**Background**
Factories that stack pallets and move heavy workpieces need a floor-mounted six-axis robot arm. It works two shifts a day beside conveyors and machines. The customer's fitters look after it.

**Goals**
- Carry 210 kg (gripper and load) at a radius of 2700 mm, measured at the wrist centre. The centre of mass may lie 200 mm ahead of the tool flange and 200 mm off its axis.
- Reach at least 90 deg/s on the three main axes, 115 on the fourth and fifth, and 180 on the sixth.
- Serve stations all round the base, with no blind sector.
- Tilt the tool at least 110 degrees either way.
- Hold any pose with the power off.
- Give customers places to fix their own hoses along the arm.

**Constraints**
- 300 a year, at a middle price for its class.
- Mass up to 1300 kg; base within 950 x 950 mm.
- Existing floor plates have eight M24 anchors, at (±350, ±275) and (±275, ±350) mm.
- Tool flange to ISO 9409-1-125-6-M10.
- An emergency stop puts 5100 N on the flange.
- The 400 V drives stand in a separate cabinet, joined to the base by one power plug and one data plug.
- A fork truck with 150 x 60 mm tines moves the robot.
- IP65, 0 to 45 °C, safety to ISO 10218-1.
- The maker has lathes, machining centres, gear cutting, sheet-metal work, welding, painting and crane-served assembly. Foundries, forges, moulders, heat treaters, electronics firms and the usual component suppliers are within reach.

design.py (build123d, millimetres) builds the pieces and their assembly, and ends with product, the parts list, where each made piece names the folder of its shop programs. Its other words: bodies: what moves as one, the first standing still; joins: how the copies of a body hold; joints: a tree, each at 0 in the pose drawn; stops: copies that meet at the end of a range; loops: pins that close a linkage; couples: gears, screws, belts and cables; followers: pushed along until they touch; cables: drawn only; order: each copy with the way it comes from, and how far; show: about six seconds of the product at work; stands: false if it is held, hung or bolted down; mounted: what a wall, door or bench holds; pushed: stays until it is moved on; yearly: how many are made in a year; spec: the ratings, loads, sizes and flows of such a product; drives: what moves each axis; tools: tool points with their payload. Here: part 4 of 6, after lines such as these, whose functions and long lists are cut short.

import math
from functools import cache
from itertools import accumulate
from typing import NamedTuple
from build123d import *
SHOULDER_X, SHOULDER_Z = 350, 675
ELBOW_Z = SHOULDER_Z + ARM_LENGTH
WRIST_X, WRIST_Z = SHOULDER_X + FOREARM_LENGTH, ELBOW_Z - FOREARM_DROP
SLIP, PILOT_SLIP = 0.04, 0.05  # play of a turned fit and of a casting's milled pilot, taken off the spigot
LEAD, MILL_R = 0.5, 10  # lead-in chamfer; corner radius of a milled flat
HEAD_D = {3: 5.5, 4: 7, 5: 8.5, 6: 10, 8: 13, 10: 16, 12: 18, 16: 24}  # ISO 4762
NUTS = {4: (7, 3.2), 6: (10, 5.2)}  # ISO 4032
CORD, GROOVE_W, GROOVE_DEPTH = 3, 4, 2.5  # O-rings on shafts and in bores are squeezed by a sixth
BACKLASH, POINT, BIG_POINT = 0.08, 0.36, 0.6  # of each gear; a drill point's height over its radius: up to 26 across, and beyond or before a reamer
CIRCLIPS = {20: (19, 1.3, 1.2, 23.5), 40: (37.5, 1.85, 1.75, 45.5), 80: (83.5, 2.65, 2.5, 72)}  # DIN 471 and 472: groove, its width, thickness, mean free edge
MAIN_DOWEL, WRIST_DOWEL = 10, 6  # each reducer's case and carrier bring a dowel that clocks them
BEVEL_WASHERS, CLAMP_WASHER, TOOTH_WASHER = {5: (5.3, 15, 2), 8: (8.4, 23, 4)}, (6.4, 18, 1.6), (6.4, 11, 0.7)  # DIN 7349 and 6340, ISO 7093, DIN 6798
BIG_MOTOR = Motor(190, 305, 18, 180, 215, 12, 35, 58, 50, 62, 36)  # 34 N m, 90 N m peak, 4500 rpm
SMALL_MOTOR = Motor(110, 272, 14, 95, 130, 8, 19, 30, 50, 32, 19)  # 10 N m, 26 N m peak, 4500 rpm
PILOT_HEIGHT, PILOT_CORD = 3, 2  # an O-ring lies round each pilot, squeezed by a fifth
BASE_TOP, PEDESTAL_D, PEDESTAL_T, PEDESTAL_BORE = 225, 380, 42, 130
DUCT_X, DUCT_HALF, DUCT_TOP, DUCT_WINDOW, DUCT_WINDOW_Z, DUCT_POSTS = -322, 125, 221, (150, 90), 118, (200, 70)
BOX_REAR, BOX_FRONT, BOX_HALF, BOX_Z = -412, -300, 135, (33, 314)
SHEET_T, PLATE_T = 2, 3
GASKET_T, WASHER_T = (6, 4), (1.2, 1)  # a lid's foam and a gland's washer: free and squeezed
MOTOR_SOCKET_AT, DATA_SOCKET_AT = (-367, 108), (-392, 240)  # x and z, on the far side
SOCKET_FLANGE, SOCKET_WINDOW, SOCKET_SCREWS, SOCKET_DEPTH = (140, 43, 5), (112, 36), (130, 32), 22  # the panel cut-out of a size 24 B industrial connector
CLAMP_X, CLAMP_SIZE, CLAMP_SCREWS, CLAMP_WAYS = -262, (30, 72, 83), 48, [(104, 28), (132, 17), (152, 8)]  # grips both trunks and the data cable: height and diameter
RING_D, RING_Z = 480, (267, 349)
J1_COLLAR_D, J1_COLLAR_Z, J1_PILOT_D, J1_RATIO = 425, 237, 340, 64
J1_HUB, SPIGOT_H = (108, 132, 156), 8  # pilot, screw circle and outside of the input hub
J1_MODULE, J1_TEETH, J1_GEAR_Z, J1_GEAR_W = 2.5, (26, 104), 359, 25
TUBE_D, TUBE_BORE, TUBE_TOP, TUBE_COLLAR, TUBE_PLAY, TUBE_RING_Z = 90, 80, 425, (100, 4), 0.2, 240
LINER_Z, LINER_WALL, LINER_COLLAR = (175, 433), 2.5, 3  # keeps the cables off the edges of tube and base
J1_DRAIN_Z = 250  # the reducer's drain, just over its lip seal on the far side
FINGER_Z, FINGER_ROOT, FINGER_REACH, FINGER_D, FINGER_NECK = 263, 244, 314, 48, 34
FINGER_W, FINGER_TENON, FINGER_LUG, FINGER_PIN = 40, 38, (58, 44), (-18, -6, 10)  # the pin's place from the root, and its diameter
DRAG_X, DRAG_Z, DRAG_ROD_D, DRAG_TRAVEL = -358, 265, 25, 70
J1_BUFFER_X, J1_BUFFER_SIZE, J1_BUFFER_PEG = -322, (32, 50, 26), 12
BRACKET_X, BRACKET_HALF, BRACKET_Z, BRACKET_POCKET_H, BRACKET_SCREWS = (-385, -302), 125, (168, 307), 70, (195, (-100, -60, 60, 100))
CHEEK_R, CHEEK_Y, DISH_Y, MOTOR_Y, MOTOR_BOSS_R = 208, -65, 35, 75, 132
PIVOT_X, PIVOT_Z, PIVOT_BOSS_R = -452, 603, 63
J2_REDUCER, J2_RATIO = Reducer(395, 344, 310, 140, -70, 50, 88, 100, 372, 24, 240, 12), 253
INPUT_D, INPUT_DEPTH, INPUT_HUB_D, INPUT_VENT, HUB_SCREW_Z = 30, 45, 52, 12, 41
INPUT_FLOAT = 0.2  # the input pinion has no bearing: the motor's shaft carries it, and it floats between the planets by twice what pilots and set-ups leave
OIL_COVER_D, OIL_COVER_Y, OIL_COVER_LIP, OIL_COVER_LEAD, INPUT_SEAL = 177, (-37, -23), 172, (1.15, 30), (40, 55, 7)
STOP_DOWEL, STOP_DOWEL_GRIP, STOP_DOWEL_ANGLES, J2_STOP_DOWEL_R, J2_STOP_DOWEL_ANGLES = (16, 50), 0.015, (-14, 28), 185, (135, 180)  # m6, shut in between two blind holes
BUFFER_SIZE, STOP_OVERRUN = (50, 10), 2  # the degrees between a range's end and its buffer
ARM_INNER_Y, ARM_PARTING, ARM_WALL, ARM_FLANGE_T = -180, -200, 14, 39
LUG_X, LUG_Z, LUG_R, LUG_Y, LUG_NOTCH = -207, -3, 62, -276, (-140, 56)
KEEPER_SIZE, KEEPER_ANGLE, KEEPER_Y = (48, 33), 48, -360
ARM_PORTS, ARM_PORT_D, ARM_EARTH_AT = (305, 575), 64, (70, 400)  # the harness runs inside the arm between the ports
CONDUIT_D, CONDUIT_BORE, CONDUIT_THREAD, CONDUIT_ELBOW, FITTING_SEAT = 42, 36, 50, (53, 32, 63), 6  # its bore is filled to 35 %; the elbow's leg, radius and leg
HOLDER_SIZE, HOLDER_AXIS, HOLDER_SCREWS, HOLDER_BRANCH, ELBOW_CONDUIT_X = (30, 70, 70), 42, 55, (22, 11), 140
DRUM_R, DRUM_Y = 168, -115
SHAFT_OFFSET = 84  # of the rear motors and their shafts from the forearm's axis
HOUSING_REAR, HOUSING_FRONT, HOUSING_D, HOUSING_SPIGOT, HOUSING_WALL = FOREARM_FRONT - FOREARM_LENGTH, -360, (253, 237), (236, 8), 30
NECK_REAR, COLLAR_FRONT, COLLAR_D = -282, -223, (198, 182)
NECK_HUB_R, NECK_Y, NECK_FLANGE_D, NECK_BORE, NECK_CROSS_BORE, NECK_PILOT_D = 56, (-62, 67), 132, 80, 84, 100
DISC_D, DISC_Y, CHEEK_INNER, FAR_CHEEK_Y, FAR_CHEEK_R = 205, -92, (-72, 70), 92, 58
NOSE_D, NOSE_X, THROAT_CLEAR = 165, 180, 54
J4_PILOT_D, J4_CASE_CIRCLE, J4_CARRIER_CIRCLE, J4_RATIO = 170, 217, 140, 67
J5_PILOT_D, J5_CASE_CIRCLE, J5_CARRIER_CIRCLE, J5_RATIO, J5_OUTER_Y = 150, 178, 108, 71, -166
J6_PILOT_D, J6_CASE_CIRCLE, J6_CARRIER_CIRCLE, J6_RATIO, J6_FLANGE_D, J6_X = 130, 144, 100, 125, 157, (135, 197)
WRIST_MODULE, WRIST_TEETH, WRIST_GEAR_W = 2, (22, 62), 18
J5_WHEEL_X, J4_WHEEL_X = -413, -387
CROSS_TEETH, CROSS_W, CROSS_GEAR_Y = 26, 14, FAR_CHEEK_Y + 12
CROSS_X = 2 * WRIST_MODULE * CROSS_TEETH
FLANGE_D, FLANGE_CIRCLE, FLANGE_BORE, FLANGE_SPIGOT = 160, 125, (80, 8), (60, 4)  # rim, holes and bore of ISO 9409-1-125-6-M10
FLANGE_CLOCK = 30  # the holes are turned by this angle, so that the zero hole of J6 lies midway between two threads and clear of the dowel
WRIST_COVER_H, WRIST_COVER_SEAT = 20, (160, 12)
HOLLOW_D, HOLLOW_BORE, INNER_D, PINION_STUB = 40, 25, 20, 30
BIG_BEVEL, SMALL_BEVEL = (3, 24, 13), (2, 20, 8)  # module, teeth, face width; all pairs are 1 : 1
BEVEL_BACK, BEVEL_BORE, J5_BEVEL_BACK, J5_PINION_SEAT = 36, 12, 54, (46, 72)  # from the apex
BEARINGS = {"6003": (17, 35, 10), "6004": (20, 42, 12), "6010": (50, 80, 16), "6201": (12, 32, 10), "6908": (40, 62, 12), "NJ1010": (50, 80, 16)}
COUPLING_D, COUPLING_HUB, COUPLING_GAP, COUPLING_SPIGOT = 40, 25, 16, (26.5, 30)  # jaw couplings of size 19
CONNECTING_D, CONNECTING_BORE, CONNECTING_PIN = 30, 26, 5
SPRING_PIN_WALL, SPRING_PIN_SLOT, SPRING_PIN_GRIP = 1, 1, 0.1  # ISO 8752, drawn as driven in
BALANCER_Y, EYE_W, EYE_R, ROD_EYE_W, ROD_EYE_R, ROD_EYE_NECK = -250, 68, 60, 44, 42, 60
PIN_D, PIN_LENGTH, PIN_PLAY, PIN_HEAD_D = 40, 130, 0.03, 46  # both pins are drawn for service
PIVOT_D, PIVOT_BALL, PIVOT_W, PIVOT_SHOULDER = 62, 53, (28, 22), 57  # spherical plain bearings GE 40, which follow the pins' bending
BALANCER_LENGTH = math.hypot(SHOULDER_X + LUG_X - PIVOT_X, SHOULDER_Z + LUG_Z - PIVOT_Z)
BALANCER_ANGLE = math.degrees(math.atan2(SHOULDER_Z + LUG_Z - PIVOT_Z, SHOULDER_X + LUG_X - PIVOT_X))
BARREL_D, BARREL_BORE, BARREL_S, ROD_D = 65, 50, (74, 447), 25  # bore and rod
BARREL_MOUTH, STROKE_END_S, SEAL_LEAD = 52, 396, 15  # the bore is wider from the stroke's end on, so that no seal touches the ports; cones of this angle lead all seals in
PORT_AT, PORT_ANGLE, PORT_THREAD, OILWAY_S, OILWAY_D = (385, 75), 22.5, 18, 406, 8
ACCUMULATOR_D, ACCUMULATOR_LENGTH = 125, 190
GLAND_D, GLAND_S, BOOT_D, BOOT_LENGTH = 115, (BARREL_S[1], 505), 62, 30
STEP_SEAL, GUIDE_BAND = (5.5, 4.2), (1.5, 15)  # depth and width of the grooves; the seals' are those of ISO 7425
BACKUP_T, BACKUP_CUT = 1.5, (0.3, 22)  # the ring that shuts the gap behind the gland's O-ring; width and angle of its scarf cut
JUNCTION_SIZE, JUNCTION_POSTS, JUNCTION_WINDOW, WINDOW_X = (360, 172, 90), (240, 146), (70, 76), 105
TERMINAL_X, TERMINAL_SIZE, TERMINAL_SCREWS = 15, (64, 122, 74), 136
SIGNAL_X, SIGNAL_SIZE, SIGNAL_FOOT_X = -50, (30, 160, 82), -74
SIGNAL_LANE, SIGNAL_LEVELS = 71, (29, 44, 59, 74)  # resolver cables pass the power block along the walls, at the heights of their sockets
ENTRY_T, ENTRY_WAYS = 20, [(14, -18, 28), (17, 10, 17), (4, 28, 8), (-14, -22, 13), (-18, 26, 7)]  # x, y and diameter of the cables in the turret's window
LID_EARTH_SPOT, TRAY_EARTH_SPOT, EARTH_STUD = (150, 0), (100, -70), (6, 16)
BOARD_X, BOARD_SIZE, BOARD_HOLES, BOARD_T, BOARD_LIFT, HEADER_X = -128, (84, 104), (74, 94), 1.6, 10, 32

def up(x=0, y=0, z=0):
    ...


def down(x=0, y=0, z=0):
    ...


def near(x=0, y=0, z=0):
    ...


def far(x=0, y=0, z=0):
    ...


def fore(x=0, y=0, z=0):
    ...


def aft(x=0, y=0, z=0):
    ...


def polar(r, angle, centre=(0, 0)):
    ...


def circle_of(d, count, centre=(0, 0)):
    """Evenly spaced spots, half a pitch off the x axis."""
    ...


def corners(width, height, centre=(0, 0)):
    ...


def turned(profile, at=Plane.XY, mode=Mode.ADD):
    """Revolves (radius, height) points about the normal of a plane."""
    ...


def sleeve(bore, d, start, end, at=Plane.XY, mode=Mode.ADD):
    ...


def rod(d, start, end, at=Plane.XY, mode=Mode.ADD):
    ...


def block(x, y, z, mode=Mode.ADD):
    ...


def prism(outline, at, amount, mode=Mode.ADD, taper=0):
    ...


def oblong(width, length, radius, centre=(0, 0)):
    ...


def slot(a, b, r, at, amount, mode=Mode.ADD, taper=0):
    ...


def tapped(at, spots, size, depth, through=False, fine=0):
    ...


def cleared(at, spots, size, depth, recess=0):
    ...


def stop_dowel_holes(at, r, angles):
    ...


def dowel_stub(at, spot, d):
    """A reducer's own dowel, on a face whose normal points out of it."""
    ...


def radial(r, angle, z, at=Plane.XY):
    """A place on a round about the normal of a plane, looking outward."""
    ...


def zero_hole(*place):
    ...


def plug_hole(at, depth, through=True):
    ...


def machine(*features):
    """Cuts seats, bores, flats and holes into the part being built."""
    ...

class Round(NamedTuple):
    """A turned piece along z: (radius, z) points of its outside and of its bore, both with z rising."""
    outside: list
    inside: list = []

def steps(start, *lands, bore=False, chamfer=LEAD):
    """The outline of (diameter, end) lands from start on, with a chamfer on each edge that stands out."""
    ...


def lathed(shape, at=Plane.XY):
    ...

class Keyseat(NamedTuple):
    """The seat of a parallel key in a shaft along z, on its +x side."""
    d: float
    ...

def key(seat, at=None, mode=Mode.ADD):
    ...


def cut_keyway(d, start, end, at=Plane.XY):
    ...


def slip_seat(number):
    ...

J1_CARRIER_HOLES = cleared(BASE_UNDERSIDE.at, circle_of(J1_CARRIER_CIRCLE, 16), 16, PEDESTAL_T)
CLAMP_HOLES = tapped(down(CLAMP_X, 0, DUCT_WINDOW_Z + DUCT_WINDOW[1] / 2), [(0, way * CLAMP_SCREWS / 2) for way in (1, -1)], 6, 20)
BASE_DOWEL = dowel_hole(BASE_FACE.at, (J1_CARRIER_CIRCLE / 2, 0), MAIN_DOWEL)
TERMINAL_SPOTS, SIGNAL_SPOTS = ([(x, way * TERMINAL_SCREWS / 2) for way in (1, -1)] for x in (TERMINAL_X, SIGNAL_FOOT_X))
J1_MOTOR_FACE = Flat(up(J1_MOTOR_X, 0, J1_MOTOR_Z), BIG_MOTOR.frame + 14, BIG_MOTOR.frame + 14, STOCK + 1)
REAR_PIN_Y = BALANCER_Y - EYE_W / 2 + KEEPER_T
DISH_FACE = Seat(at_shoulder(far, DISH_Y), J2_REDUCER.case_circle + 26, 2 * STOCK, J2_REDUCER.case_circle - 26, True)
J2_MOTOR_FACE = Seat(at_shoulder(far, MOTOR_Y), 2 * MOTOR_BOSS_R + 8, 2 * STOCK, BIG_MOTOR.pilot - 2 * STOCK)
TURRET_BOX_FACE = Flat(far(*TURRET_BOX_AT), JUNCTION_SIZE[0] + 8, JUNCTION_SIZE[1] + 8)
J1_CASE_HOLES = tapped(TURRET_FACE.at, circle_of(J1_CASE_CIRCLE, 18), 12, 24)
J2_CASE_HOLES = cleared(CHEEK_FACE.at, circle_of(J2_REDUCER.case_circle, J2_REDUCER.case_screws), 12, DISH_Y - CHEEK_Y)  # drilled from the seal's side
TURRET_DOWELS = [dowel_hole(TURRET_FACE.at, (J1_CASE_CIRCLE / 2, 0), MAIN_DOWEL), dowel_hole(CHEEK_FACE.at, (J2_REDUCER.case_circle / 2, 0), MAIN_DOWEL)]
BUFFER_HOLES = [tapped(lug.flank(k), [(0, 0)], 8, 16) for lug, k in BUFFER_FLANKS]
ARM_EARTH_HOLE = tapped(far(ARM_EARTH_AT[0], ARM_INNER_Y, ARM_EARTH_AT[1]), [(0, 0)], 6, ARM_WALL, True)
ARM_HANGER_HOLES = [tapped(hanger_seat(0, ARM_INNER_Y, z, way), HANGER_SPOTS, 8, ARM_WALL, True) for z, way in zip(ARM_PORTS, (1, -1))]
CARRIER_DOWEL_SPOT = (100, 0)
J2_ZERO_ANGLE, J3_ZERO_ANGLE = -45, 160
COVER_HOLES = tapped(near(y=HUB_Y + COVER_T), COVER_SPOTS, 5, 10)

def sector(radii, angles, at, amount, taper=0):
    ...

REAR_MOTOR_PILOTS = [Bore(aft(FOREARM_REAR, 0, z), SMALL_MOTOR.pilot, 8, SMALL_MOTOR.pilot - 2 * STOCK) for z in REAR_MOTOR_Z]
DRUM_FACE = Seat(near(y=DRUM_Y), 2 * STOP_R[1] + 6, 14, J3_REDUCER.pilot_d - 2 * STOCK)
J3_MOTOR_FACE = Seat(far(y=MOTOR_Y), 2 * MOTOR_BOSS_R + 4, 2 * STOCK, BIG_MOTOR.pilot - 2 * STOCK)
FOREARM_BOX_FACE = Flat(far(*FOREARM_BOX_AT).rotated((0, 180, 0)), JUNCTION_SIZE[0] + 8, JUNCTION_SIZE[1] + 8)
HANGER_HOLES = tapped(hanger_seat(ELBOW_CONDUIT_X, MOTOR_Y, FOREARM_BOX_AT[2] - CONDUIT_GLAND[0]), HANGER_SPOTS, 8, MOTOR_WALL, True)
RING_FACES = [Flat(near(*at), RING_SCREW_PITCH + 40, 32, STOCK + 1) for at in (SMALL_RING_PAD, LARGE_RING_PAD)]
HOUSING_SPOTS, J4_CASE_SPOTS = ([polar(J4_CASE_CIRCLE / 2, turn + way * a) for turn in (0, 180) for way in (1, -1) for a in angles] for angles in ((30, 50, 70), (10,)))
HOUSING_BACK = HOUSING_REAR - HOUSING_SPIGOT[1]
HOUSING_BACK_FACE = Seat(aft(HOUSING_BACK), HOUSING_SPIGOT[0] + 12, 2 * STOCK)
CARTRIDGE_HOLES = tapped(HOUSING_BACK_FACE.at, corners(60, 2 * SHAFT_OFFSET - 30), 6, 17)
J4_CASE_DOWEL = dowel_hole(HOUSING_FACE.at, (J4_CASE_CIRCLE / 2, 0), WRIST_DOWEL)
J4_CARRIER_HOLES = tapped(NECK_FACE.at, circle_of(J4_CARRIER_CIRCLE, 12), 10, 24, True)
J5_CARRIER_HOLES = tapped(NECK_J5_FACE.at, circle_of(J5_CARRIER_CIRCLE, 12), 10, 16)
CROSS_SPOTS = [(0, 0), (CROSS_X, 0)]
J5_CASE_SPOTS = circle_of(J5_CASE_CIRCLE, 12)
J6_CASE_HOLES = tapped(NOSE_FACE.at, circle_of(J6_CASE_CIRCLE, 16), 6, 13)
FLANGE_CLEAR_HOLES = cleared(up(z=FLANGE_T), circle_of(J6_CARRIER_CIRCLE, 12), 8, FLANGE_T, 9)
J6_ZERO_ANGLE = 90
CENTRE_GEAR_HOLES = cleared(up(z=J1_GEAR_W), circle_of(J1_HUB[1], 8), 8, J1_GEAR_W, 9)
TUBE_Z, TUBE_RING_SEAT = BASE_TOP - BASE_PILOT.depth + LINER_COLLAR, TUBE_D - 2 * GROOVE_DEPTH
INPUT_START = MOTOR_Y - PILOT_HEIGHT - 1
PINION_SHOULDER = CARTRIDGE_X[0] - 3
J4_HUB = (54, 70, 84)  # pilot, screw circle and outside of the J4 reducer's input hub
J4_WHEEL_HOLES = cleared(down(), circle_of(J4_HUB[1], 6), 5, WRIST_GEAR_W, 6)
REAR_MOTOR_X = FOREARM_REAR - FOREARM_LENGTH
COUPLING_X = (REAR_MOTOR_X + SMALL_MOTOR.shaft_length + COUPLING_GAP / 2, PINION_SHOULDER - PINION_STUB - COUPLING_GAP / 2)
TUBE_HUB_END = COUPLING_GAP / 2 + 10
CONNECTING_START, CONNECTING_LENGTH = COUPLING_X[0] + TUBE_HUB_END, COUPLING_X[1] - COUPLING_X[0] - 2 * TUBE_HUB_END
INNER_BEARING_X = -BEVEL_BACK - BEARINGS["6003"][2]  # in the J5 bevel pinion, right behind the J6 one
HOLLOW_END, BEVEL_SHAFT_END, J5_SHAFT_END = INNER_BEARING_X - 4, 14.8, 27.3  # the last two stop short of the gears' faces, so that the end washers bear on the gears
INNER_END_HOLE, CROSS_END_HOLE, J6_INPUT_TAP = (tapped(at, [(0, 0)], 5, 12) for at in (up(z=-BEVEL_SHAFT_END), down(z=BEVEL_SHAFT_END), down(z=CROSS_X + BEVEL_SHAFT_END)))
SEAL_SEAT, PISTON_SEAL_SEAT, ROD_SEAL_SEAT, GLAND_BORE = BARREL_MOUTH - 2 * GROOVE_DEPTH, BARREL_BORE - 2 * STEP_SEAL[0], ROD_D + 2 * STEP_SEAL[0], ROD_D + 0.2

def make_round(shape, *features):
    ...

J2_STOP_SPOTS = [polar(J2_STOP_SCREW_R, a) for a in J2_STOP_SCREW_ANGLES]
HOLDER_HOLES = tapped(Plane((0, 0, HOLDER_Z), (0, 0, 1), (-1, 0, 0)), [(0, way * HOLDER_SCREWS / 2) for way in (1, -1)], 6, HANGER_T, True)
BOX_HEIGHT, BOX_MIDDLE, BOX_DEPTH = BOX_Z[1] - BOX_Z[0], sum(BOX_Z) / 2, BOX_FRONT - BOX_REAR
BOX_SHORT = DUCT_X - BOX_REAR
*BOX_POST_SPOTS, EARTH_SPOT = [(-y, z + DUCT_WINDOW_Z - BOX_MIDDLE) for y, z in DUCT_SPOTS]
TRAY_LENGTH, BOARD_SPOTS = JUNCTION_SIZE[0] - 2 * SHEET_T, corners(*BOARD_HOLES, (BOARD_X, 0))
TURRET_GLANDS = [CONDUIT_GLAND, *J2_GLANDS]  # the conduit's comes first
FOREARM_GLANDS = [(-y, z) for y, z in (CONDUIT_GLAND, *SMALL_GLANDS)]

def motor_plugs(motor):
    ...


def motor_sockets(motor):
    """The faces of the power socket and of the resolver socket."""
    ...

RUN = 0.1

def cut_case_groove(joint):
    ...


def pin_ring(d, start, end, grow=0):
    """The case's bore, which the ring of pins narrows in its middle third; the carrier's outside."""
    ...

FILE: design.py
J1_CASE_CLEAR = cleared(down(z=RING_Z[0]), J1_CASE_HOLES.spots, 12, RING_Z[1] - RING_Z[0], 13)
J1_CARRIER_TAPS = tapped(down(z=BASE_TOP), J1_CARRIER_HOLES.spots, 16, 32)
J1_HUB_TAPS = tapped(up(z=J1_GEAR_Z), CENTRE_GEAR_HOLES.spots, 8, 18)
J1_DRAIN_HOLE = plug_hole(radial(J1_COLLAR_D / 2, 90, J1_DRAIN_Z), (J1_COLLAR_D - PEDESTAL_D) / 2)
J2_STOP_TAPS = tapped(up(z=J2_REDUCER.flange), J2_STOP_SPOTS, 10, 25)
J2_CASE_DOWELS = stop_dowel_holes(J2_STOP_TAPS.at, J2_STOP_DOWEL_R, J2_STOP_DOWEL_ANGLES)
J1_HUB_Z = RING_Z[1] - 40


def make_j1_case():
    with BuildPart() as case:
        top = RING_Z[1] + 5
        turned(steps(J1_COLLAR_Z, (J1_COLLAR_D, RING_Z[0]), (RING_D, RING_Z[1]), (J1_PILOT_D - PILOT_SLIP, top), chamfer=1)
               + [(J1_PILOT_D / 2 - 10, top), (J1_PILOT_D / 2 - 10, RING_Z[1] - 8)] + pin_ring(PEDESTAL_D + 2 * RUN, J1_COLLAR_Z, RING_Z[1] - 8)[::-1])
        prism(oblong(*FINGER_LUG, 4, (0, FINGER_Z)), fore(J1_COLLAR_D / 2 - 8), FINGER_ROOT + 8 - J1_COLLAR_D / 2)
        prism(corners(FINGER_W + 0.1, FINGER_NECK + 0.1, (0, FINGER_Z)), fore(FINGER_ROOT - FINGER_TENON), FINGER_TENON, Mode.SUBTRACT)
        rod(FINGER_PIN[2], -FINGER_LUG[0] / 2, FINGER_LUG[0] / 2, far(FINGER_ROOT + FINGER_PIN[0], 0, FINGER_Z + FINGER_PIN[1]), Mode.SUBTRACT)
        cut_case_groove("J1")
        dowel_stub(up(z=RING_Z[1]), TURRET_DOWELS[0].spots[0], MAIN_DOWEL)
        machine(J1_CASE_CLEAR, J1_DRAIN_HOLE, zero_hole(RING_D / 2, 0, RING_Z[0] + 33))
    return case.part


def make_j1_carrier():
    with BuildPart() as carrier:
        low, top = BASE_TOP - SPIGOT_H, RING_Z[1] - 8
        turned([(TUBE_D / 2 + 0.05, low), *steps(low, (PEDESTAL_BORE - PILOT_SLIP, BASE_TOP + 1))[:2], (PEDESTAL_BORE / 2 - PILOT_SLIP / 2, BASE_TOP), (PEDESTAL_D / 2, BASE_TOP), *pin_ring(PEDESTAL_D + 2 * RUN, J1_COLLAR_Z, top, RUN)[1:-1],
                (PEDESTAL_D / 2, top - 1), (J1_HUB[2] / 2 + RUN, top - 1), (J1_HUB[2] / 2 + RUN, J1_HUB_Z + 10 + RUN), (J1_HUB[2] / 2 + 5, J1_HUB_Z + 10 + RUN), (J1_HUB[2] / 2 + 5, J1_HUB_Z - RUN), (TUBE_D / 2 + 0.05, J1_HUB_Z - RUN)])
        dowel_stub(down(z=BASE_TOP), BASE_DOWEL.spots[0], MAIN_DOWEL)
        machine(J1_CARRIER_TAPS)
    return carrier.part


def make_j1_input():
    with BuildPart() as hub:
        lathed(Round(steps(J1_HUB_Z, (J1_HUB[2] + 8, J1_HUB_Z + 10), (J1_HUB[2], J1_GEAR_Z), (J1_HUB[0] - SLIP, J1_GEAR_Z + 8)), steps(J1_HUB_Z, (TUBE_D + 6, J1_GEAR_Z + 8), bore=True)))
        machine(J1_HUB_TAPS)
    return hub.part


def case_holes(reducer):
    """The J2 case is tapped for screws from the cheek; those of J3 pass through its flange."""
    spots = circle_of(reducer.case_circle, reducer.case_screws)
    return tapped(down(), spots, 12, 34) if reducer is J2_REDUCER else cleared(up(z=reducer.flange), spots, 12, reducer.flange)


def carrier_holes(reducer):
    length = reducer.face - reducer.rear - 2
    return cleared(down(z=reducer.rear + 2), circle_of(reducer.carrier_circle, reducer.carrier_screws), 16, length, length - (136 if reducer is J2_REDUCER else 105))


def make_reducer_case(reducer):
    with BuildPart() as case:
        turned(steps(reducer.rear, (reducer.pilot_d - 7, -22), (reducer.pilot_d - PILOT_SLIP, 0), (reducer.flange_d, reducer.flange), (reducer.pilot_d - 1, reducer.nose), chamfer=1)
               + pin_ring(reducer.carrier_d + 2 * RUN, reducer.rear, reducer.nose)[::-1])
        cut_case_groove("J2" if reducer is J2_REDUCER else "J3")
        dowel_stub(down(), (reducer.case_circle / 2, 0), MAIN_DOWEL)
        machine(case_holes(reducer))
        if reducer is J2_REDUCER:
            machine(J2_STOP_TAPS, J2_CASE_DOWELS, zero_hole((reducer.pilot_d - 1) / 2, J2_ZERO_ANGLE, reducer.nose - 18))
        else:
            machine(zero_hole(reducer.flange_d / 2, J3_ZERO_ANGLE, reducer.flange / 2))
    return case.part


def make_reducer_carrier(reducer):
    with BuildPart() as carrier:
        rear, top, spigot = reducer.rear + 2, reducer.face + SPIGOT_H, (reducer.spigot_d - PILOT_SLIP) / 2
        turned([(30 + INPUT_FLOAT, rear), (reducer.carrier_d / 2, rear), *pin_ring(reducer.carrier_d + 2 * RUN, reducer.rear, reducer.nose, RUN)[1:-1], (reducer.carrier_d / 2, reducer.face),
                (spigot, reducer.face), (spigot, top - 1), (spigot - 1, top), (0, top),
                (0, rear + 60 + RUN), (35, rear + 60 + RUN), (35, rear + 50 - RUN), (30 + INPUT_FLOAT, rear + 50 - RUN)])
        dowel_stub(up(z=reducer.face), CARRIER_DOWEL_SPOT, MAIN_DOWEL)
        machine(carrier_holes(reducer))
    return carrier.part


def make_reducer_input():
    """The same for J2 and J3; z = 0 is the reducer's rear."""
    with BuildPart() as hub:
        lathed(Round(steps(0, (60, 52), (68, 62)), steps(0, (INPUT_D, INPUT_DEPTH), (0, 62), bore=True)))
        cut_keyway(INPUT_D, 0, INPUT_DEPTH)
    return hub.part


# the wrist's reducers have z along their axis, from the wrist's centre
J4_CASE_CLEAR, J4_THROUGH_CLEAR = (cleared(up(z=NECK_REAR - 1), spots, 8, NECK_REAR - 1 - HOUSING_FRONT, 14) for spots in (J4_CASE_SPOTS, HOUSING_SPOTS))
J4_CARRIER_CLEAR = cleared(down(z=HOUSING_FRONT), J4_CARRIER_HOLES.spots, 10, NECK_REAR - HOUSING_FRONT, 18)
J4_HUB_TAPS = tapped(down(z=J4_WHEEL_X + WRIST_GEAR_W), J4_WHEEL_HOLES.spots, 5, 11)
J5_CASE_CLEAR = cleared(up(z=-J5_OUTER_Y), J5_CASE_SPOTS, 8, DISC_Y - J5_OUTER_Y, 10)
J5_CARRIER_CLEAR = cleared(up(z=-J5_OUTER_Y - 2), J5_CARRIER_HOLES.spots, 10, NECK_Y[0] - J5_OUTER_Y - 2, 15)
J6_CASE_CLEAR = cleared(up(z=J6_X[1] - 1), J6_CASE_HOLES.spots, 6, J6_X[1] - 1 - NOSE_X, 7)
J6_CARRIER_TAPS = tapped(up(z=J6_X[1]), FLANGE_CLEAR_HOLES.spots, 8, 14)
J5_INPUT_TAP = tapped(down(z=J5_SHAFT_END), [(0, 0)], 8, 16)
J4_CARRIER_D, J6_CARRIER_D = 176, 118


def make_j4_case():
    with BuildPart() as case:
        rear = HOUSING_FRONT - 5
        turned(steps(rear, (J4_PILOT_D - PILOT_SLIP, HOUSING_FRONT), (HOUSING_D[1], NECK_REAR - 1)) + pin_ring(J4_CARRIER_D + 2 * RUN, HOUSING_FRONT + 4, NECK_REAR - 1)[::-1] + [(81, HOUSING_FRONT + 4), (81, rear)])
        cut_case_groove("J4")
        dowel_stub(down(z=HOUSING_FRONT), J4_CASE_DOWEL.spots[0], WRIST_DOWEL)
        machine(J4_CASE_CLEAR, J4_THROUGH_CLEAR, zero_hole(HOUSING_D[1] / 2, 90, NECK_REAR - 18))
    return case.part


def make_j4_carrier():
    with BuildPart() as carrier:
        rear, hub = HOUSING_FRONT + 5, J4_HUB[2] / 2
        turned([(hub + RUN, rear), (J4_CARRIER_D / 2, rear), *pin_ring(J4_CARRIER_D + 2 * RUN, HOUSING_FRONT + 4, NECK_REAR - 1, RUN)[1:-1], (J4_CARRIER_D / 2, NECK_REAR), (NECK_PILOT_D / 2 - SLIP / 2, NECK_REAR),
                (NECK_PILOT_D / 2 - SLIP / 2, NECK_REAR + 5), (24, NECK_REAR + 5), (24, rear + 30 + RUN), (hub + 5, rear + 30 + RUN), (hub + 5, rear + 22 - RUN), (hub + RUN, rear + 22 - RUN)])
        dowel_stub(up(z=NECK_REAR), (J4_CARRIER_CIRCLE / 2, 0), WRIST_DOWEL)
        machine(J4_CARRIER_CLEAR)
    return carrier.part


def make_j4_input():
    with BuildPart() as hub:
        face = J4_WHEEL_X + WRIST_GEAR_W
        lathed(Round(steps(face - 6, (J4_HUB[0] - SLIP, face), (J4_HUB[2], HOUSING_FRONT + 27), (J4_HUB[2] + 8, HOUSING_FRONT + 35)), steps(face - 6, (47, HOUSING_FRONT + 35), bore=True)))
        machine(J4_HUB_TAPS)
    return hub.part


def make_j5_case():
    with BuildPart() as case:
        start, end = 2 - CHEEK_INNER[0], -J5_OUTER_Y
        top = end + WRIST_COVER_SEAT[1]
        turned(steps(start, (J5_PILOT_D - PILOT_SLIP, -DISC_Y), (DISC_D, end), (WRIST_COVER_SEAT[0], top)) + [(NECK_FLANGE_D / 2 + RUN, top)] + pin_ring(NECK_FLANGE_D + 2 * RUN, 100, end - 20)[-2:0:-1] + [(NECK_FLANGE_D / 2 + RUN, start)])
        cut_case_groove("J5")
        dowel_stub(down(z=-DISC_Y), (0, -J5_CASE_CIRCLE / 2), WRIST_DOWEL)
        machine(J5_CASE_CLEAR, zero_hole(DISC_D / 2, 90, 18 - DISC_Y))
    return case.part


def make_j5_carrier():
    with BuildPart() as carrier:
        face, end, spigot = -NECK_Y[0], -J5_OUTER_Y - 2, NECK_CROSS_BORE / 2 - SLIP / 2
        turned([(15 + RUN, face - 5), (spigot, face - 5), (spigot, face), (NECK_FLANGE_D / 2, face), *pin_ring(NECK_FLANGE_D + 2 * RUN, 100, end - 18, RUN)[1:-1], (NECK_FLANGE_D / 2, end), (0, end),
                (0, 110 + RUN), (20, 110 + RUN), (20, 100 - RUN), (15 + RUN, 100 - RUN)])
        dowel_stub(down(z=face), (J5_CARRIER_CIRCLE / 2, 0), WRIST_DOWEL)
        machine(J5_CARRIER_CLEAR)
    return carrier.part


def make_j5_input():
    with BuildPart() as shaft:
        lathed(Round(steps(J5_SHAFT_END, (SMALL_MOTOR.shaft - SLIP, J5_BEVEL_BACK), (30, 100), (38, 110))))
        key(Keyseat(SMALL_MOTOR.shaft, 30, 22))
        machine(J5_INPUT_TAP)
    return shaft.part


def make_j6_case():
    with BuildPart() as case:
        turned(steps(J6_X[0], (J6_PILOT_D - PILOT_SLIP, NOSE_X), (J6_FLANGE_D, J6_X[1] - 1))
               + [(J6_CARRIER_D / 2 + RUN, J6_X[1] - 1), *pin_ring(J6_CARRIER_D + 2 * RUN, J6_X[0], NOSE_X - 4)[-2::-1]])
        cut_case_groove("J6")
        dowel_stub(down(z=NOSE_X), (J6_CASE_CIRCLE / 2, 0), WRIST_DOWEL)
        machine(J6_CASE_CLEAR, zero_hole(J6_FLANGE_D / 2, J6_ZERO_ANGLE, NOSE_X + 8))
    return case.part


def make_j6_carrier():
    with BuildPart() as carrier:
        rear, face, spigot, hub = J6_X[0] + 1, J6_X[1], FLANGE_SPIGOT[0] / 2 - SLIP / 2, CROSS_X + BEVEL_BACK + 3
        turned([(10 + RUN, hub), (16, hub), (16, rear), (J6_CARRIER_D / 2, rear), *pin_ring(J6_CARRIER_D + 2 * RUN, J6_X[0], NOSE_X - 4, RUN)[1:-1], (J6_CARRIER_D / 2, face), (spigot, face), (spigot, face + FLANGE_SPIGOT[1]), (0, face + FLANGE_SPIGOT[1]),
                (0, rear + 32 + RUN), (15, rear + 32 + RUN), (15, rear + 24 - RUN), (10 + RUN, rear + 24 - RUN)])
        dowel_stub(up(z=face), polar(J6_CARRIER_CIRCLE / 2, FLANGE_CLOCK), WRIST_DOWEL)
        machine(J6_CARRIER_TAPS)
    return carrier.part


def make_j6_input():
    with BuildPart() as shaft:
        lathed(Round(steps(CROSS_X + BEVEL_SHAFT_END, (BEVEL_BORE - SLIP, CROSS_X + BEVEL_BACK), (20, J6_X[0] + 25), (28, J6_X[0] + 33))))
        key(Keyseat(BEVEL_BORE, CROSS_X + 18, 14))
        machine(J6_INPUT_TAP)
    return shaft.part


# ================================================================ bought: mitre gears, apex on the origin, their backs ground to the mounting distance
# Zerol teeth thrust only away from the apex, onto a shoulder; their slight curve along the face is drawn straight
def bevel_toe(size):
    module, count, face = size
    return module * count / 2 - face / math.sqrt(2)


def bevel_gap(size, distance):
    """A gap between spherical involutes of 20 degrees, across the pitch cone at that distance from the apex."""
    module, count, _ = size
    pitch, heel = math.pi / 4, module * count / math.sqrt(2)
    base = math.asin(math.sin(pitch) * math.cos(math.radians(20)))
    root, out = pitch - math.atan(1.25 * module / heel), pitch + math.atan(1.2 * module / heel)
    involute = lambda cone: math.acos(min(math.cos(cone) / math.cos(base), 1)) / math.sin(base) - math.acos(min(math.tan(base) / math.tan(cone), 1))

    def point(cone, way):
        turn = way * ((math.pi / 2 + BACKLASH / module) / count - involute(pitch) + involute(max(cone, base)))
        x, y, z = math.sin(cone) * math.cos(turn), math.sin(cone) * math.sin(turn), math.cos(cone)
        return distance * (x - z) / (x + z), distance * math.sqrt(2) * y / (x + z)

    with BuildSketch(Plane((0, 0, 0), (1, 0, -1), (1, 0, 1)).offset(distance)) as gap:
        with BuildLine():
            for way in (1, -1):
                Spline([point(base + (out - base) * k / 4, way) for k in range(5)])
                Line(point(root, way), point(base, way))
            for cone in (root, out):
                Line(point(cone, 1), point(cone, -1))
        make_face()
    return gap.sketch


def bevel(size, hub, bore):
    """The teeth stand a quarter of a pitch off the keyway, so that two like gears mesh."""
    module, count, _ = size
    heel, toe, tip, back = module * count / 2, bevel_toe(size), module / math.sqrt(2), 1.6 * module
    turned([(bore / 2, toe), (toe, toe), (toe * (1 + tip / heel), toe * (1 - tip / heel)), (heel + tip, heel - tip), (heel - back, heel + back), *hub, (bore / 2, hub[-1][1])])
    with BuildPart(mode=Mode.PRIVATE) as gap:
        loft([bevel_gap(size, r * math.sqrt(2)) for r in (toe - 3, heel + 1)], ruled=True)
    add([Rot(Z=360 * (k + 0.25) / count) * gap.part for k in range(count)], mode=Mode.SUBTRACT)


def make_small_bevel():
    with BuildPart() as gear:
        bevel(SMALL_BEVEL, [(14, 23.2), (14, BEVEL_BACK - 3), (10.5, BEVEL_BACK - 3), (10.5, BEVEL_BACK)], BEVEL_BORE)
        cut_keyway(BEVEL_BORE, 10, BEVEL_BACK)
    return gear.part


def make_j5_bevel_wheel():
    with BuildPart() as gear:
        bevel(BIG_BEVEL, [(22, 40.8), (22, J5_BEVEL_BACK)], SMALL_MOTOR.shaft)
        cut_keyway(SMALL_MOTOR.shaft, 20, J5_BEVEL_BACK)
    return gear.part


def make_j5_bevel_pinion():
    with BuildPart() as gear:
        (seat, end), hub = J5_PINION_SEAT, BEARINGS["6010"][0] / 2
        bevel(BIG_BEVEL, [(hub + 4, 40.8), (hub + 4, seat), (hub, seat), (hub, end)], 31)
        rod(slip_seat("6003"), 20, -INNER_BEARING_X, mode=Mode.SUBTRACT)
        rod(HOLLOW_D, -HOLLOW_END - 0.5, end, mode=Mode.SUBTRACT)
        cut_keyway(HOLLOW_D, 3 - HOLLOW_END, end)
    return gear.part


# ================================================================ bought: standard parts
def hexagon(across_flats, start, end, mode=Mode.ADD):
    prism([polar(across_flats / math.sqrt(3), 60 * k + 30) for k in range(6)], up(z=start), end - start, mode)


@cache
def make_screw(standard, d, length):
    with BuildPart() as screw:
        tip = [(0, -length), (d / 2 - 0.5, -length), (d / 2, 0.5 - length)]
        head, top = {"ISO4762": ([(d / 2, 0), (HEAD_D[d] / 2, 0), (HEAD_D[d] / 2, 0.9 * d), (HEAD_D[d] / 2 - 0.1 * d, d)], d),
                     "ISO10642": ([(d / 2, -0.62 * d), (1.12 * d, 0)], 0),
                     "ISO7380": ([(d / 2, 0), (0.875 * d, 0), (0.875 * d, 0.1 * d), (0.7 * d, 0.35 * d), (0.38 * d, 0.55 * d)], 0.55 * d),
                     "ISO4026": ([(d / 2, 0)], 0)}[standard]
        turned([*tip, *head, (0, top)])
        hexagon(d * (0.8 if standard == "ISO4762" else 0.55), top - 0.45 * d, top, Mode.SUBTRACT)
    return screw.part


@cache
def make_bearing_ring(number, which):
    bore, outside, width = BEARINGS[number]
    split = bore + 0.32 * (outside - bore)
    with BuildPart() as ring:
        groove = [(split / 2, 0), (split / 2, 0.3 * width), (split / 2 - 0.5, 0.3 * width), (split / 2 - 0.5, 0.7 * width), (split / 2, 0.7 * width), (split / 2, width)]
        if which == "inner":
            turned([(bore / 2 + 0.4, 0), *groove, (bore / 2 + 0.4, width), (bore / 2, width - 0.4), (bore / 2, 0.4)])
        else:
            shifts = (0, 0.03, 0.03, -0.03, -0.03, 0)
            turned([(outside / 2 - 0.4, 0), *[(r + 0.03, z + s) for (r, z), s in zip(groove, shifts)], (outside / 2 - 0.4, width), (outside / 2, width - 0.4), (outside / 2, 0.4)])
    return ring.part


def make_key(seat):
    with BuildPart() as part:
        key(seat, up())
    return part.part


def make_dowel(d, length):
    return make_round(Round(steps(0, (d, length), chamfer=d / 10)))


def make_spring_pin(d, length):
    with BuildPart() as pin:
        lathed(Round(steps(0, (d + SPRING_PIN_GRIP, length), chamfer=d / 10), steps(0, (d - 2 * SPRING_PIN_WALL, length), bore=True, chamfer=0.1)))
        block((0, d), (-SPRING_PIN_SLOT / 2, SPRING_PIN_SLOT / 2), (0, length), Mode.SUBTRACT)
    return pin.part


def make_nut(d):
    with BuildPart() as nut:
        hexagon(NUTS[d][0], 0, NUTS[d][1])
        rod(d, 0, NUTS[d][1], mode=Mode.SUBTRACT)
    return nut.part


def make_circlip(d):
    """Its face toward the bearing is z = 0."""
    groove, _, thickness, edge = CIRCLIPS[d]
    with BuildPart() as clip:
        sector(sorted((groove / 2, edge / 2)), (10, 350), down(), thickness)
    return clip.part


def make_step_seal(bore, d):
    """A PTFE ring on a rubber energiser, drawn as one and before it is squeezed into its groove."""
    with BuildPart() as seal:
        turned(oblong((d - bore) / 2 + 0.8, STEP_SEAL[1] - 1, 1.2, ((d + bore) / 4, 0)))
    return seal.part


def make_guide_band():
    with BuildPart() as band:
        sector((ROD_D / 2, ROD_D / 2 + GUIDE_BAND[0]), (4, 356), up(), GUIDE_BAND[1] - 0.2)
    return band.part


def make_backup_ring():
    with BuildPart() as ring:
        sleeve(SEAL_SEAT, BARREL_MOUTH, 0, BACKUP_T)
        with Locations(Pos(SEAL_SEAT / 2, 0, BACKUP_T / 2) * Rot(X=BACKUP_CUT[1])):
            Box(2 * (BARREL_MOUTH - SEAL_SEAT), 6 * BACKUP_T, BACKUP_CUT[0], mode=Mode.SUBTRACT)
    return ring.part

def coupling_jaws(first, pitch, start, end):
    for angle in range(first, 360, pitch):
        sector((9, COUPLING_D / 2 - LEAD), (angle - 15, angle + 15), up(z=start), end - start)


COUPLING_TAP = tapped(far(0, COUPLING_D / 2, (COUPLING_GAP + COUPLING_HUB) / 2), [(0, 0)], 5, (COUPLING_D - SMALL_MOTOR.shaft) / 2, True)  # square to the key


def make_coupling_hub():
    """The parts of a coupling lie about the spider's middle, the keyed hub toward +z."""
    with BuildPart() as hub:
        start, end = COUPLING_GAP / 2, COUPLING_GAP / 2 + COUPLING_HUB
        lathed(Round(steps(start, (COUPLING_D, end), chamfer=0.3), steps(start, (SMALL_MOTOR.shaft, end), bore=True)))
        coupling_jaws(60, 120, 2 - start, start + 1)
        rod(SMALL_MOTOR.shaft, -start, end, mode=Mode.SUBTRACT)
        cut_keyway(SMALL_MOTOR.shaft, start, end)
        machine(COUPLING_TAP)
    return hub.part


def make_coupling_spider():
    with BuildPart() as spider:
        sleeve(12, 18, -COUPLING_GAP / 2, COUPLING_GAP / 2)
        coupling_jaws(30, 60, -COUPLING_GAP / 2, COUPLING_GAP / 2)
    return spider.part


def make_coupling_spigot():
    with BuildPart() as hub:
        start, end = -TUBE_HUB_END - COUPLING_SPIGOT[1], -COUPLING_GAP / 2
        lathed(Round(steps(start, (COUPLING_SPIGOT[0], -TUBE_HUB_END), (COUPLING_D, end), chamfer=0.3)))
        coupling_jaws(0, 120, end - 1, -end - 2)
        rod(CONNECTING_PIN, -CONNECTING_D / 2, CONNECTING_D / 2, fore(z=start + COUPLING_SPIGOT[1] / 2), Mode.SUBTRACT)
    return hub.part


def make_pivot_ring(which):
    with BuildPart() as ring:
        with BuildPart(mode=Mode.PRIVATE) as ball:
            Sphere(PIVOT_BALL / 2 + 0.03 * (which == "outer"))
        if which == "inner":
            sleeve(PIN_D, PIVOT_D, -PIVOT_W[0] / 2, PIVOT_W[0] / 2)
        else:
            lathed(Round(steps(-PIVOT_W[1] / 2, (PIVOT_D, PIVOT_W[1] / 2))))
        add(ball.part, mode=Mode.INTERSECT if which == "inner" else Mode.SUBTRACT)
    return ring.part


def make_ring(bore, d, height):
    with BuildPart() as ring:
        sleeve(bore, d, 0, height)
    return ring.part


def make_o_ring(bore, cord=CORD):
    with BuildPart() as ring:
        Torus((bore + cord) / 2, cord / 2)
    return ring.part


def make_accumulator():
    with BuildPart() as part:
        r, end = ACCUMULATOR_D / 2, ACCUMULATOR_LENGTH
        turned([(4, -11), (PORT_THREAD / 2, -11), (PORT_THREAD / 2, 0), (19, 0), (19, 22), (39, 24, 5), (r - 1.5, 70, 60), (r - 1.5, 88), (r, 88), (r, 94), (r - 1.5, 94), (r - 1.5, 110, 50), (38, 152, 8), (26, 157), (26, 172), (18, 172), (18, end, 4), (0, end),
                (0, 166), (19, 166), (19, 152), (35, 147, 8), (r - 6.5, 114, 40), (r - 6.5, 65, 40), (37, 29, 4), (4, 26)])
        with BuildPart():
            hexagon(41, 4, 18)
            rod(8, 4, 18, mode=Mode.SUBTRACT)
    return part.part


def make_gauge():
    with BuildPart() as gauge:
        rod(12, -10, 12)
        hexagon(17, 0, 6)
        turned([(0, -9), (16, -9), (16, 11, 2), (13.5, 11), (13.5, 9), (0, 9)], near(z=24))
    return gauge.part


def make_fill_valve():
    with BuildPart() as valve:
        lathed(Round(steps(-10, (12, 6), (16, 24))))
        hexagon(17, 0, 7)
    return valve.part


def make_bursting_plug():
    with BuildPart() as plug:
        rod(12, -10, 0)
        hexagon(19, 0, 12)
        rod(6, 2, 12, mode=Mode.SUBTRACT)
        rod(5, -10, 1, mode=Mode.SUBTRACT)
    return plug.part


def make_breather():
    with BuildPart() as breather:
        lathed(Round(steps(-6, (10, 3), (15, 9))))
        hexagon(14, 0, 4)
    return breather.part


def make_oil_plug(d=12, length=8, head=4):
    with BuildPart() as plug:
        rod(d, -length, 0)
        if head:
            turned([(0, 0), (d, 0), (d, head, 1.5), (0, head)])
        hexagon(d / 2, head - 4, head, Mode.SUBTRACT)
    return plug.part


def make_rod_boot():
    with BuildPart() as boot:
        folds = [(BOOT_D / 2 - 7 * (k % 2), BOOT_LENGTH * k / 6) for k in range(7)]
        turned([*folds, (ROD_D / 2, BOOT_LENGTH), (ROD_D / 2, BOOT_LENGTH - 3), (BOOT_D / 2 - 11, BOOT_LENGTH - 3), (BOOT_D / 2 - 11, 0)])
    return boot.part


def make_buffer():
    with BuildPart() as buffer:
        turned([(0, -13), (4, -13), (4, 0), (BUFFER_SIZE[0] / 2, 0), (BUFFER_SIZE[0] / 2, BUFFER_SIZE[1], 3), (0, BUFFER_SIZE[1])])
    return buffer.part


def make_j1_buffer():
    with BuildPart() as buffer:
        prism(oblong(*J1_BUFFER_SIZE[:2], 3), up(), J1_BUFFER_SIZE[2])
        rod(J1_BUFFER_PEG + 0.5, -J1_BUFFER_PEG, 0)
    return buffer.part


def make_post(length):
    with BuildPart() as post:
        hexagon(10, 0, length)
        rod(6, -12, 0)
        rod(6, length - 14, length, mode=Mode.SUBTRACT)
    return post.part


def make_gland_body(thread, bore):
    """A cable gland, conduit fitting or round socket, with its thread toward -z."""
    with BuildPart() as gland:
        hexagon(1.2 * thread, 0, 5)
        turned([(0, -9), (thread / 2, -9), (thread / 2, 7), (0.58 * thread, 7), (0.58 * thread, 14 + thread / 2, 3), (0, 14 + thread / 2)])
        if bore:
            rod(bore, -9, 40, mode=Mode.SUBTRACT)
    return gland.part


def make_conduit_fitting():
    """It grips the conduit's corrugations, and lets it turn."""
    with BuildPart() as fitting:
        add(make_gland_body(CONDUIT_THREAD, CONDUIT_BORE))
        rod(CONDUIT_D, FITTING_SEAT, 40, mode=Mode.SUBTRACT)
    return fitting.part


def make_conduit_elbow():
    """The same with a bend; the conduit leaves along +y."""
    rise, r, reach = CONDUIT_ELBOW
    outlet = far(0, r, rise)
    with BuildPart() as elbow:
        hexagon(1.2 * CONDUIT_THREAD, 0, 5)
        rod(CONDUIT_THREAD, -9, rise - r)
        rod(CONDUIT_BORE, -9, rise - r, mode=Mode.SUBTRACT)
        with BuildSketch(up(z=rise - r)):
            Circle(CONDUIT_THREAD / 2)
            Circle(CONDUIT_BORE / 2, mode=Mode.SUBTRACT)
        revolve(axis=Axis((0, r, rise - r), (-1, 0, 0)), revolution_arc=90)
        turned([(CONDUIT_BORE / 2, 0), (29, 0), (29, reach - r, 3), (CONDUIT_D / 2, reach - r), (CONDUIT_D / 2, FITTING_SEAT), (CONDUIT_BORE / 2, FITTING_SEAT)], outlet)
    return elbow.part


HOLDER_CLEAR = cleared(up(z=HOLDER_SIZE[2]), HOLDER_HOLES.spots, 6, HOLDER_SIZE[2])
BRANCH_AT = aft(-HOLDER_SIZE[0] / 2, *HOLDER_BRANCH)


def make_conduit_holder(branch=False):
    with BuildPart() as holder:
        prism(oblong(*HOLDER_SIZE[:2], 4), up(), HOLDER_SIZE[2])
        flared = steps(-HOLDER_SIZE[0] / 2, (CONDUIT_D, HOLDER_SIZE[0] / 2), bore=True, chamfer=3)
        turned([(0, flared[0][1]), *flared, (0, flared[-1][1])], fore(z=HOLDER_AXIS), Mode.SUBTRACT)
        if branch:
            rod(14, 0, 12, BRANCH_AT)
        machine(HOLDER_CLEAR)
    return holder.part


SOCKET_CLEAR = cleared(up(z=SOCKET_FLANGE[2]), corners(*SOCKET_SCREWS[::-1]), 4, SOCKET_FLANGE[2])


def make_motor_socket():
    length, width, thickness = SOCKET_FLANGE
    with BuildPart() as socket:
        prism(oblong(width, length, 5), up(), thickness)
        prism(oblong(width, SOCKET_WINDOW[0] + 8, 5), up(), 28)
        prism(oblong(SOCKET_WINDOW[1] - 1, SOCKET_WINDOW[0] - 1, 2), down(), SOCKET_DEPTH)
        prism(oblong(SOCKET_WINDOW[1], SOCKET_WINDOW[0], 2), down(z=28), 16, Mode.SUBTRACT)
        machine(SOCKET_CLEAR)
    return socket.part


CLAMP_CLEAR = cleared(up(z=CLAMP_SIZE[2]), CLAMP_HOLES.spots, 6, CLAMP_SIZE[2])


def make_cable_clamp():
    with BuildPart() as clamp:
        prism(oblong(*CLAMP_SIZE[:2], 4), up(), CLAMP_SIZE[2])
        for z, d in CLAMP_WAYS:
            rod(d, -CLAMP_SIZE[0], CLAMP_SIZE[0], fore(z=CLAMP_HOLES.at.origin.Z - z), Mode.SUBTRACT)
        machine(CLAMP_CLEAR)
    return clamp.part


def make_gland_washer(thread):
    return make_ring(thread, 1.2 * thread, WASHER_T[0])


def make_locknut(thread):
    with BuildPart() as nut:
        hexagon(1.2 * thread, -5, 0)
        rod(thread, -5, 0, mode=Mode.SUBTRACT)
    return nut.part


def make_grommet():
    with BuildPart() as grommet:
        lathed(Round(steps(-ARM_WALL, (ARM_PORT_D + 2, 0), (ARM_PORT_D + 12, 6), chamfer=1.5), steps(-ARM_WALL, (CONDUIT_D + 4, 6), bore=True, chamfer=3)))
    return grommet.part


def make_tube_liner():
    """Its collar is caught between the guide tube and the base."""
    with BuildPart() as liner:
        sleeve(TUBE_BORE - 2 * LINER_WALL, TUBE_BORE - 0.4, *LINER_Z)
        sleeve(TUBE_BORE - LINER_WALL, TUBE_COLLAR[0], TUBE_Z - LINER_COLLAR, TUBE_Z)
    return liner.part


def make_cable_entry():
    with BuildPart() as entry:
        prism(oblong(JUNCTION_WINDOW[0] + 2, JUNCTION_WINDOW[1] + 2, 13), up(z=-ENTRY_T), ENTRY_T)
        for x, y, d in ENTRY_WAYS:
            rod(d, -ENTRY_T, 0, up(x, y), Mode.SUBTRACT)
    return entry.part


EARTH_LUG_T, EARTH_LUG_END = 1, (22, 0, 3.5)


def make_earth_lug():
    with BuildPart() as lug:
        slot((0, 0), (8, 0), 6, up(), EARTH_LUG_T)
        rod(7, 11, EARTH_LUG_END[0], fore(z=EARTH_LUG_END[2]))
        rod(6.4, 0, EARTH_LUG_T, mode=Mode.SUBTRACT)
    return lug.part


TERMINAL_FEET, SIGNAL_FEET = (cleared(up(-x, 0, 6), spots, 6, 6) for x, spots in ((TERMINAL_X, TERMINAL_SPOTS), (SIGNAL_X, SIGNAL_SPOTS)))
TERMINAL_ROWS = [(12, 7, 16, 56), (24, 3.5, 12, 29)]  # poles, the size of their ways, and the pitch and middle of their two tiers


def make_terminal_block():
    """All its ways look at the window."""
    width, length, height = TERMINAL_SIZE
    with BuildPart() as terminals:
        prism(oblong(width, length, 1), up(), height)
        prism(oblong(24, TERMINAL_SCREWS + 14, 5), up(), 6)
        for poles, size, pitch, z in TERMINAL_ROWS:
            with Locations(fore(width / 2, 0, z)), GridLocations((length - 4) / poles, pitch, poles, 2):
                Box(size, size, 8, mode=Mode.SUBTRACT)
        machine(TERMINAL_FEET)
    return terminals.part


def make_signal_block():
    width, length, height = SIGNAL_SIZE
    with BuildPart() as terminals:
        prism(oblong(width, length, 1), up(), height)
        prism(oblong(18, TERMINAL_SCREWS + 14, 2, (SIGNAL_FOOT_X - SIGNAL_X, 0)), up(), 6)
        for y in (SIGNAL_LANE, -SIGNAL_LANE):
            for z in SIGNAL_LEVELS:
                sleeve(10, 12, -6, 0, fore(width / 2, y, z - SHEET_T), Mode.SUBTRACT)
        machine(SIGNAL_FEET)
    return terminals.part


# ================================================================ where everything stands
def frame(origin, x_dir, z_dir):
    return Plane(origin, x_dir, z_dir).location


X, Y, Z = Vector(1, 0, 0), Vector(0, 1, 0), Vector(0, 0, 1)
WORLD = Pos()
ARM = Pos(SHOULDER_X, 0, SHOULDER_Z)
FOREARM = Pos(SHOULDER_X, 0, ELBOW_Z)
WRIST = Pos(WRIST_X, 0, WRIST_Z)
ALONG_WRIST, NEAR_WRIST, FAR_WRIST = (WRIST * side().location for side in (fore, near, far))
KEYED_UP = WRIST * frame((0, 0, 0), Z, X)  # the wrist's shafts, with their keys on top
CYLINDER = Pos(PIVOT_X, BALANCER_Y, PIVOT_Z) * Rot(Y=-BALANCER_ANGLE)
ALONG_BARREL, BESIDE_BARREL = CYLINDER * frame((0, 0, 0), Z, X), CYLINDER * near().location
REAR_PIN_AT = near(PIVOT_X, REAR_PIN_Y, PIVOT_Z).location
ROD_PIN_AT = ARM * near(LUG_X, KEEPER_Y, LUG_Z).location * Rot(Z=KEEPER_ANGLE)
J2_AT, J3_AT = ARM * near(y=CHEEK_Y).location, FOREARM * near(y=DRUM_Y).location
J2_CASE_WASHERS = [DISH_FACE.at.location * Pos(*spot) for spot in J2_CASE_HOLES.spots]
CASE_PLACES = {"J1": WORLD, "J2": J2_AT, "J3": J3_AT, "J4": ALONG_WRIST, "J5": NEAR_WRIST, "J6": ALONG_WRIST}
J1_MESH, WRIST_MESH, CROSS_MESH = (Rot(Z=180 / count) for count in (J1_TEETH[0], WRIST_TEETH[0], CROSS_TEETH))
CENTRE_GEAR_AT, J4_WHEEL_AT = Pos(Z=J1_GEAR_Z), KEYED_UP * Pos(Z=J4_WHEEL_X)
PINIONS = [KEYED_UP * Pos(way * SHAFT_OFFSET, 0, PINION_SHOULDER) * WRIST_MESH for way in (1, -1)]
CROSS_SHAFTS = [FAR_WRIST * Pos(x, y) for x, y in CROSS_SPOTS]
CARTRIDGES = [pinion * Pos(Z=-PINION_SHOULDER) for pinion in PINIONS]
SMALL_BEVELS = [KEYED_UP * Rot(X=180), *CROSS_SHAFTS, ALONG_WRIST * Pos(Z=CROSS_X)]
SMALL_BEVEL_ENDS, J5_BEVEL_END = [gear * down(z=bevel_toe(SMALL_BEVEL)).location for gear in SMALL_BEVELS], NEAR_WRIST * down(z=bevel_toe(BIG_BEVEL)).location
COUPLINGS = [cartridge * side(z=x).location for cartridge in CARTRIDGES for side, x in zip((down, up), COUPLING_X)]  # of each shaft, the motor's comes first
CONNECTING_SHAFTS = [cartridge * Pos(Z=CONNECTING_START) for cartridge in CARTRIDGES]
CLAMP_WASHERS = [WRIST * place for place in CARTRIDGE_HOLES.places()]
PIVOTS = [BESIDE_BARREL * Pos(s) for s in (0, BALANCER_LENGTH)]
IDLER_AT = FAR_WRIST * Pos(CROSS_X / 2) * CROSS_MESH
J1_PINION_AT = J1_MOTOR_FACE.at.location * J1_MESH * Pos(Z=2 - BIG_MOTOR.shaft_length)
INPUT_SHAFTS = [link * near(y=INPUT_START).location for link in (ARM, FOREARM)]
OIL_COVER_AT = FOREARM * far(y=OIL_COVER_Y[0]).location
FLIP = Rot(X=180)

MOTOR_KINDS = [BIG_MOTOR] * 3 + [SMALL_MOTOR] * 3
MOTORS = [J1_MOTOR_FACE.at.location * Rot(Z=180), J2_MOTOR_FACE.at.location * Rot(Z=180), FOREARM * J3_MOTOR_FACE.at.location * Rot(Z=90),
          *[FOREARM * bore.at.location * Rot(Z=180) for bore in REAR_MOTOR_PILOTS], WRIST * HOUSING_BACK_FACE.at.location]
ROTORS = [J1_MOTOR_FACE.at.location * J1_MESH, *[link * far(y=MOTOR_Y).location for link in (ARM, FOREARM)],
          *[pinion * Pos(Z=REAR_MOTOR_X - PINION_SHOULDER) * FLIP for pinion in PINIONS], KEYED_UP * Pos(Z=HOUSING_BACK) * FLIP]
PILOT_SEALS = [motor * Pos(Z=0.4 * PILOT_CORD) for motor in MOTORS]
PLUG_TURNS = [-90, -90, -90, 0, 0, 180]
PLUGS = [motor * socket.location * Rot(Z=turn) for motor, kind, turn in zip(MOTORS, MOTOR_KINDS, PLUG_TURNS) for socket in motor_sockets(kind)]
PLUG_SIZES = [size for kind in MOTOR_KINDS for size in motor_plugs(kind)]

CONNECTOR_BOX_AT = fore(BOX_REAR, 0, BOX_MIDDLE).location
BOX_PLATE_AT = fore(DUCT_X - PLATE_T, 0, BOX_MIDDLE).location
BRACKET_AT, DRAG_AT = fore(BRACKET_X[0]).location, near(DRAG_X, 0, DRAG_Z).location
FINGER_AT = near(FINGER_ROOT, FINGER_W / 2, FINGER_Z).location
BOX_POST_LENGTH = BOX_SHORT - PLATE_T - SHEET_T
BOX_POSTS = [BOX_PLATE_AT * Pos(x, y) * FLIP for x, y in BOX_POST_SPOTS]
SOCKETS = [far(x, BOX_HALF, z).location for x, z in (MOTOR_SOCKET_AT, DATA_SOCKET_AT)]
JUNCTIONS = [TURRET_BOX_FACE.at.location, FOREARM * FOREARM_BOX_FACE.at.location]
LID_Z, LID_WASHER_T = JUNCTION_SIZE[2] + GASKET_T[1], 1.6
GLAND_PLATES = [box * fore(TRAY_LENGTH / 2).location for box in JUNCTIONS]
JUNCTION_POST_PLACES = [box * Pos(x, y, SHEET_T) for box in JUNCTIONS for x, y in corners(*JUNCTION_POSTS)]
TERMINALS, SIGNAL_BLOCKS = ([box * Pos(x, 0, SHEET_T) for box in JUNCTIONS] for x in (TERMINAL_X, SIGNAL_X))
HANGERS = [*[ARM * holes.at.location for holes in ARM_HANGER_HOLES], FOREARM * HANGER_HOLES.at.location]
HOLDERS = [hanger * HOLDER_HOLES.at.location for hanger in HANGERS]
GLAND_PLACES = [[plate * Pos(*spot, PLATE_T) for spot in spots] for plate, spots in zip(GLAND_PLATES, (TURRET_GLANDS, FOREARM_GLANDS))]
CONDUIT_FITTINGS, CABLE_GLANDS = [places[0] for places in GLAND_PLACES], [place for places in GLAND_PLACES for place in places[1:]]
LID_WASHERS = [post * Pos(Z=LID_Z + PLATE_T - SHEET_T) for post in JUNCTION_POST_PLACES]
EARTH_POINTS = [BOX_PLATE_AT * Pos(*EARTH_SPOT) * FLIP, ARM * ARM_EARTH_HOLE.at.location * Rot(Z=90), *[box * Pos(*TRAY_EARTH_SPOT, SHEET_T) * Rot(Z=160) for box in JUNCTIONS],
                *[box * Pos(*LID_EARTH_SPOT, LID_Z) * Rot(Y=180) for box in JUNCTIONS]]  # base, lower arm, both trays with the links under them, both lids
EARTH_LUGS = [point * Pos(Z=TOOTH_WASHER[2]) for point in EARTH_POINTS]
SMALL_ENTRIES, ENTRY_WALLS = (SOCKETS[1], *CABLE_GLANDS), (SHEET_T, *[PLATE_T] * len(CABLE_GLANDS))
ON_WASHER, WASHER_SEAT = Pos(Z=WASHER_T[1]), Pos(Z=(WASHER_T[1] - WASHER_T[0]) / 2)
BOARD_AT = JUNCTIONS[0] * Pos(BOARD_X, 0, BOARD_LIFT)
STOP_BLOCK_AT, SHOULDER_COVER_AT = FOREARM * DRUM_FACE.at.location, ARM * COVER_HOLES.at.location
RING_PLACES = [FOREARM * face.at.location for face in RING_FACES]
TOOL_FLANGE_AT, GEAR_COVER_AT = ALONG_WRIST * Pos(Z=J6_X[1]), FAR_WRIST * Pos(Z=FAR_CHEEK_Y)
WRIST_COVER_AT, J2_STOP_AT = NEAR_WRIST * Pos(Z=-J5_OUTER_Y), J2_AT * J2_STOP_TAPS.at.location
BUFFER_PLACES = [ARM * hole.at.location for hole in BUFFER_HOLES]
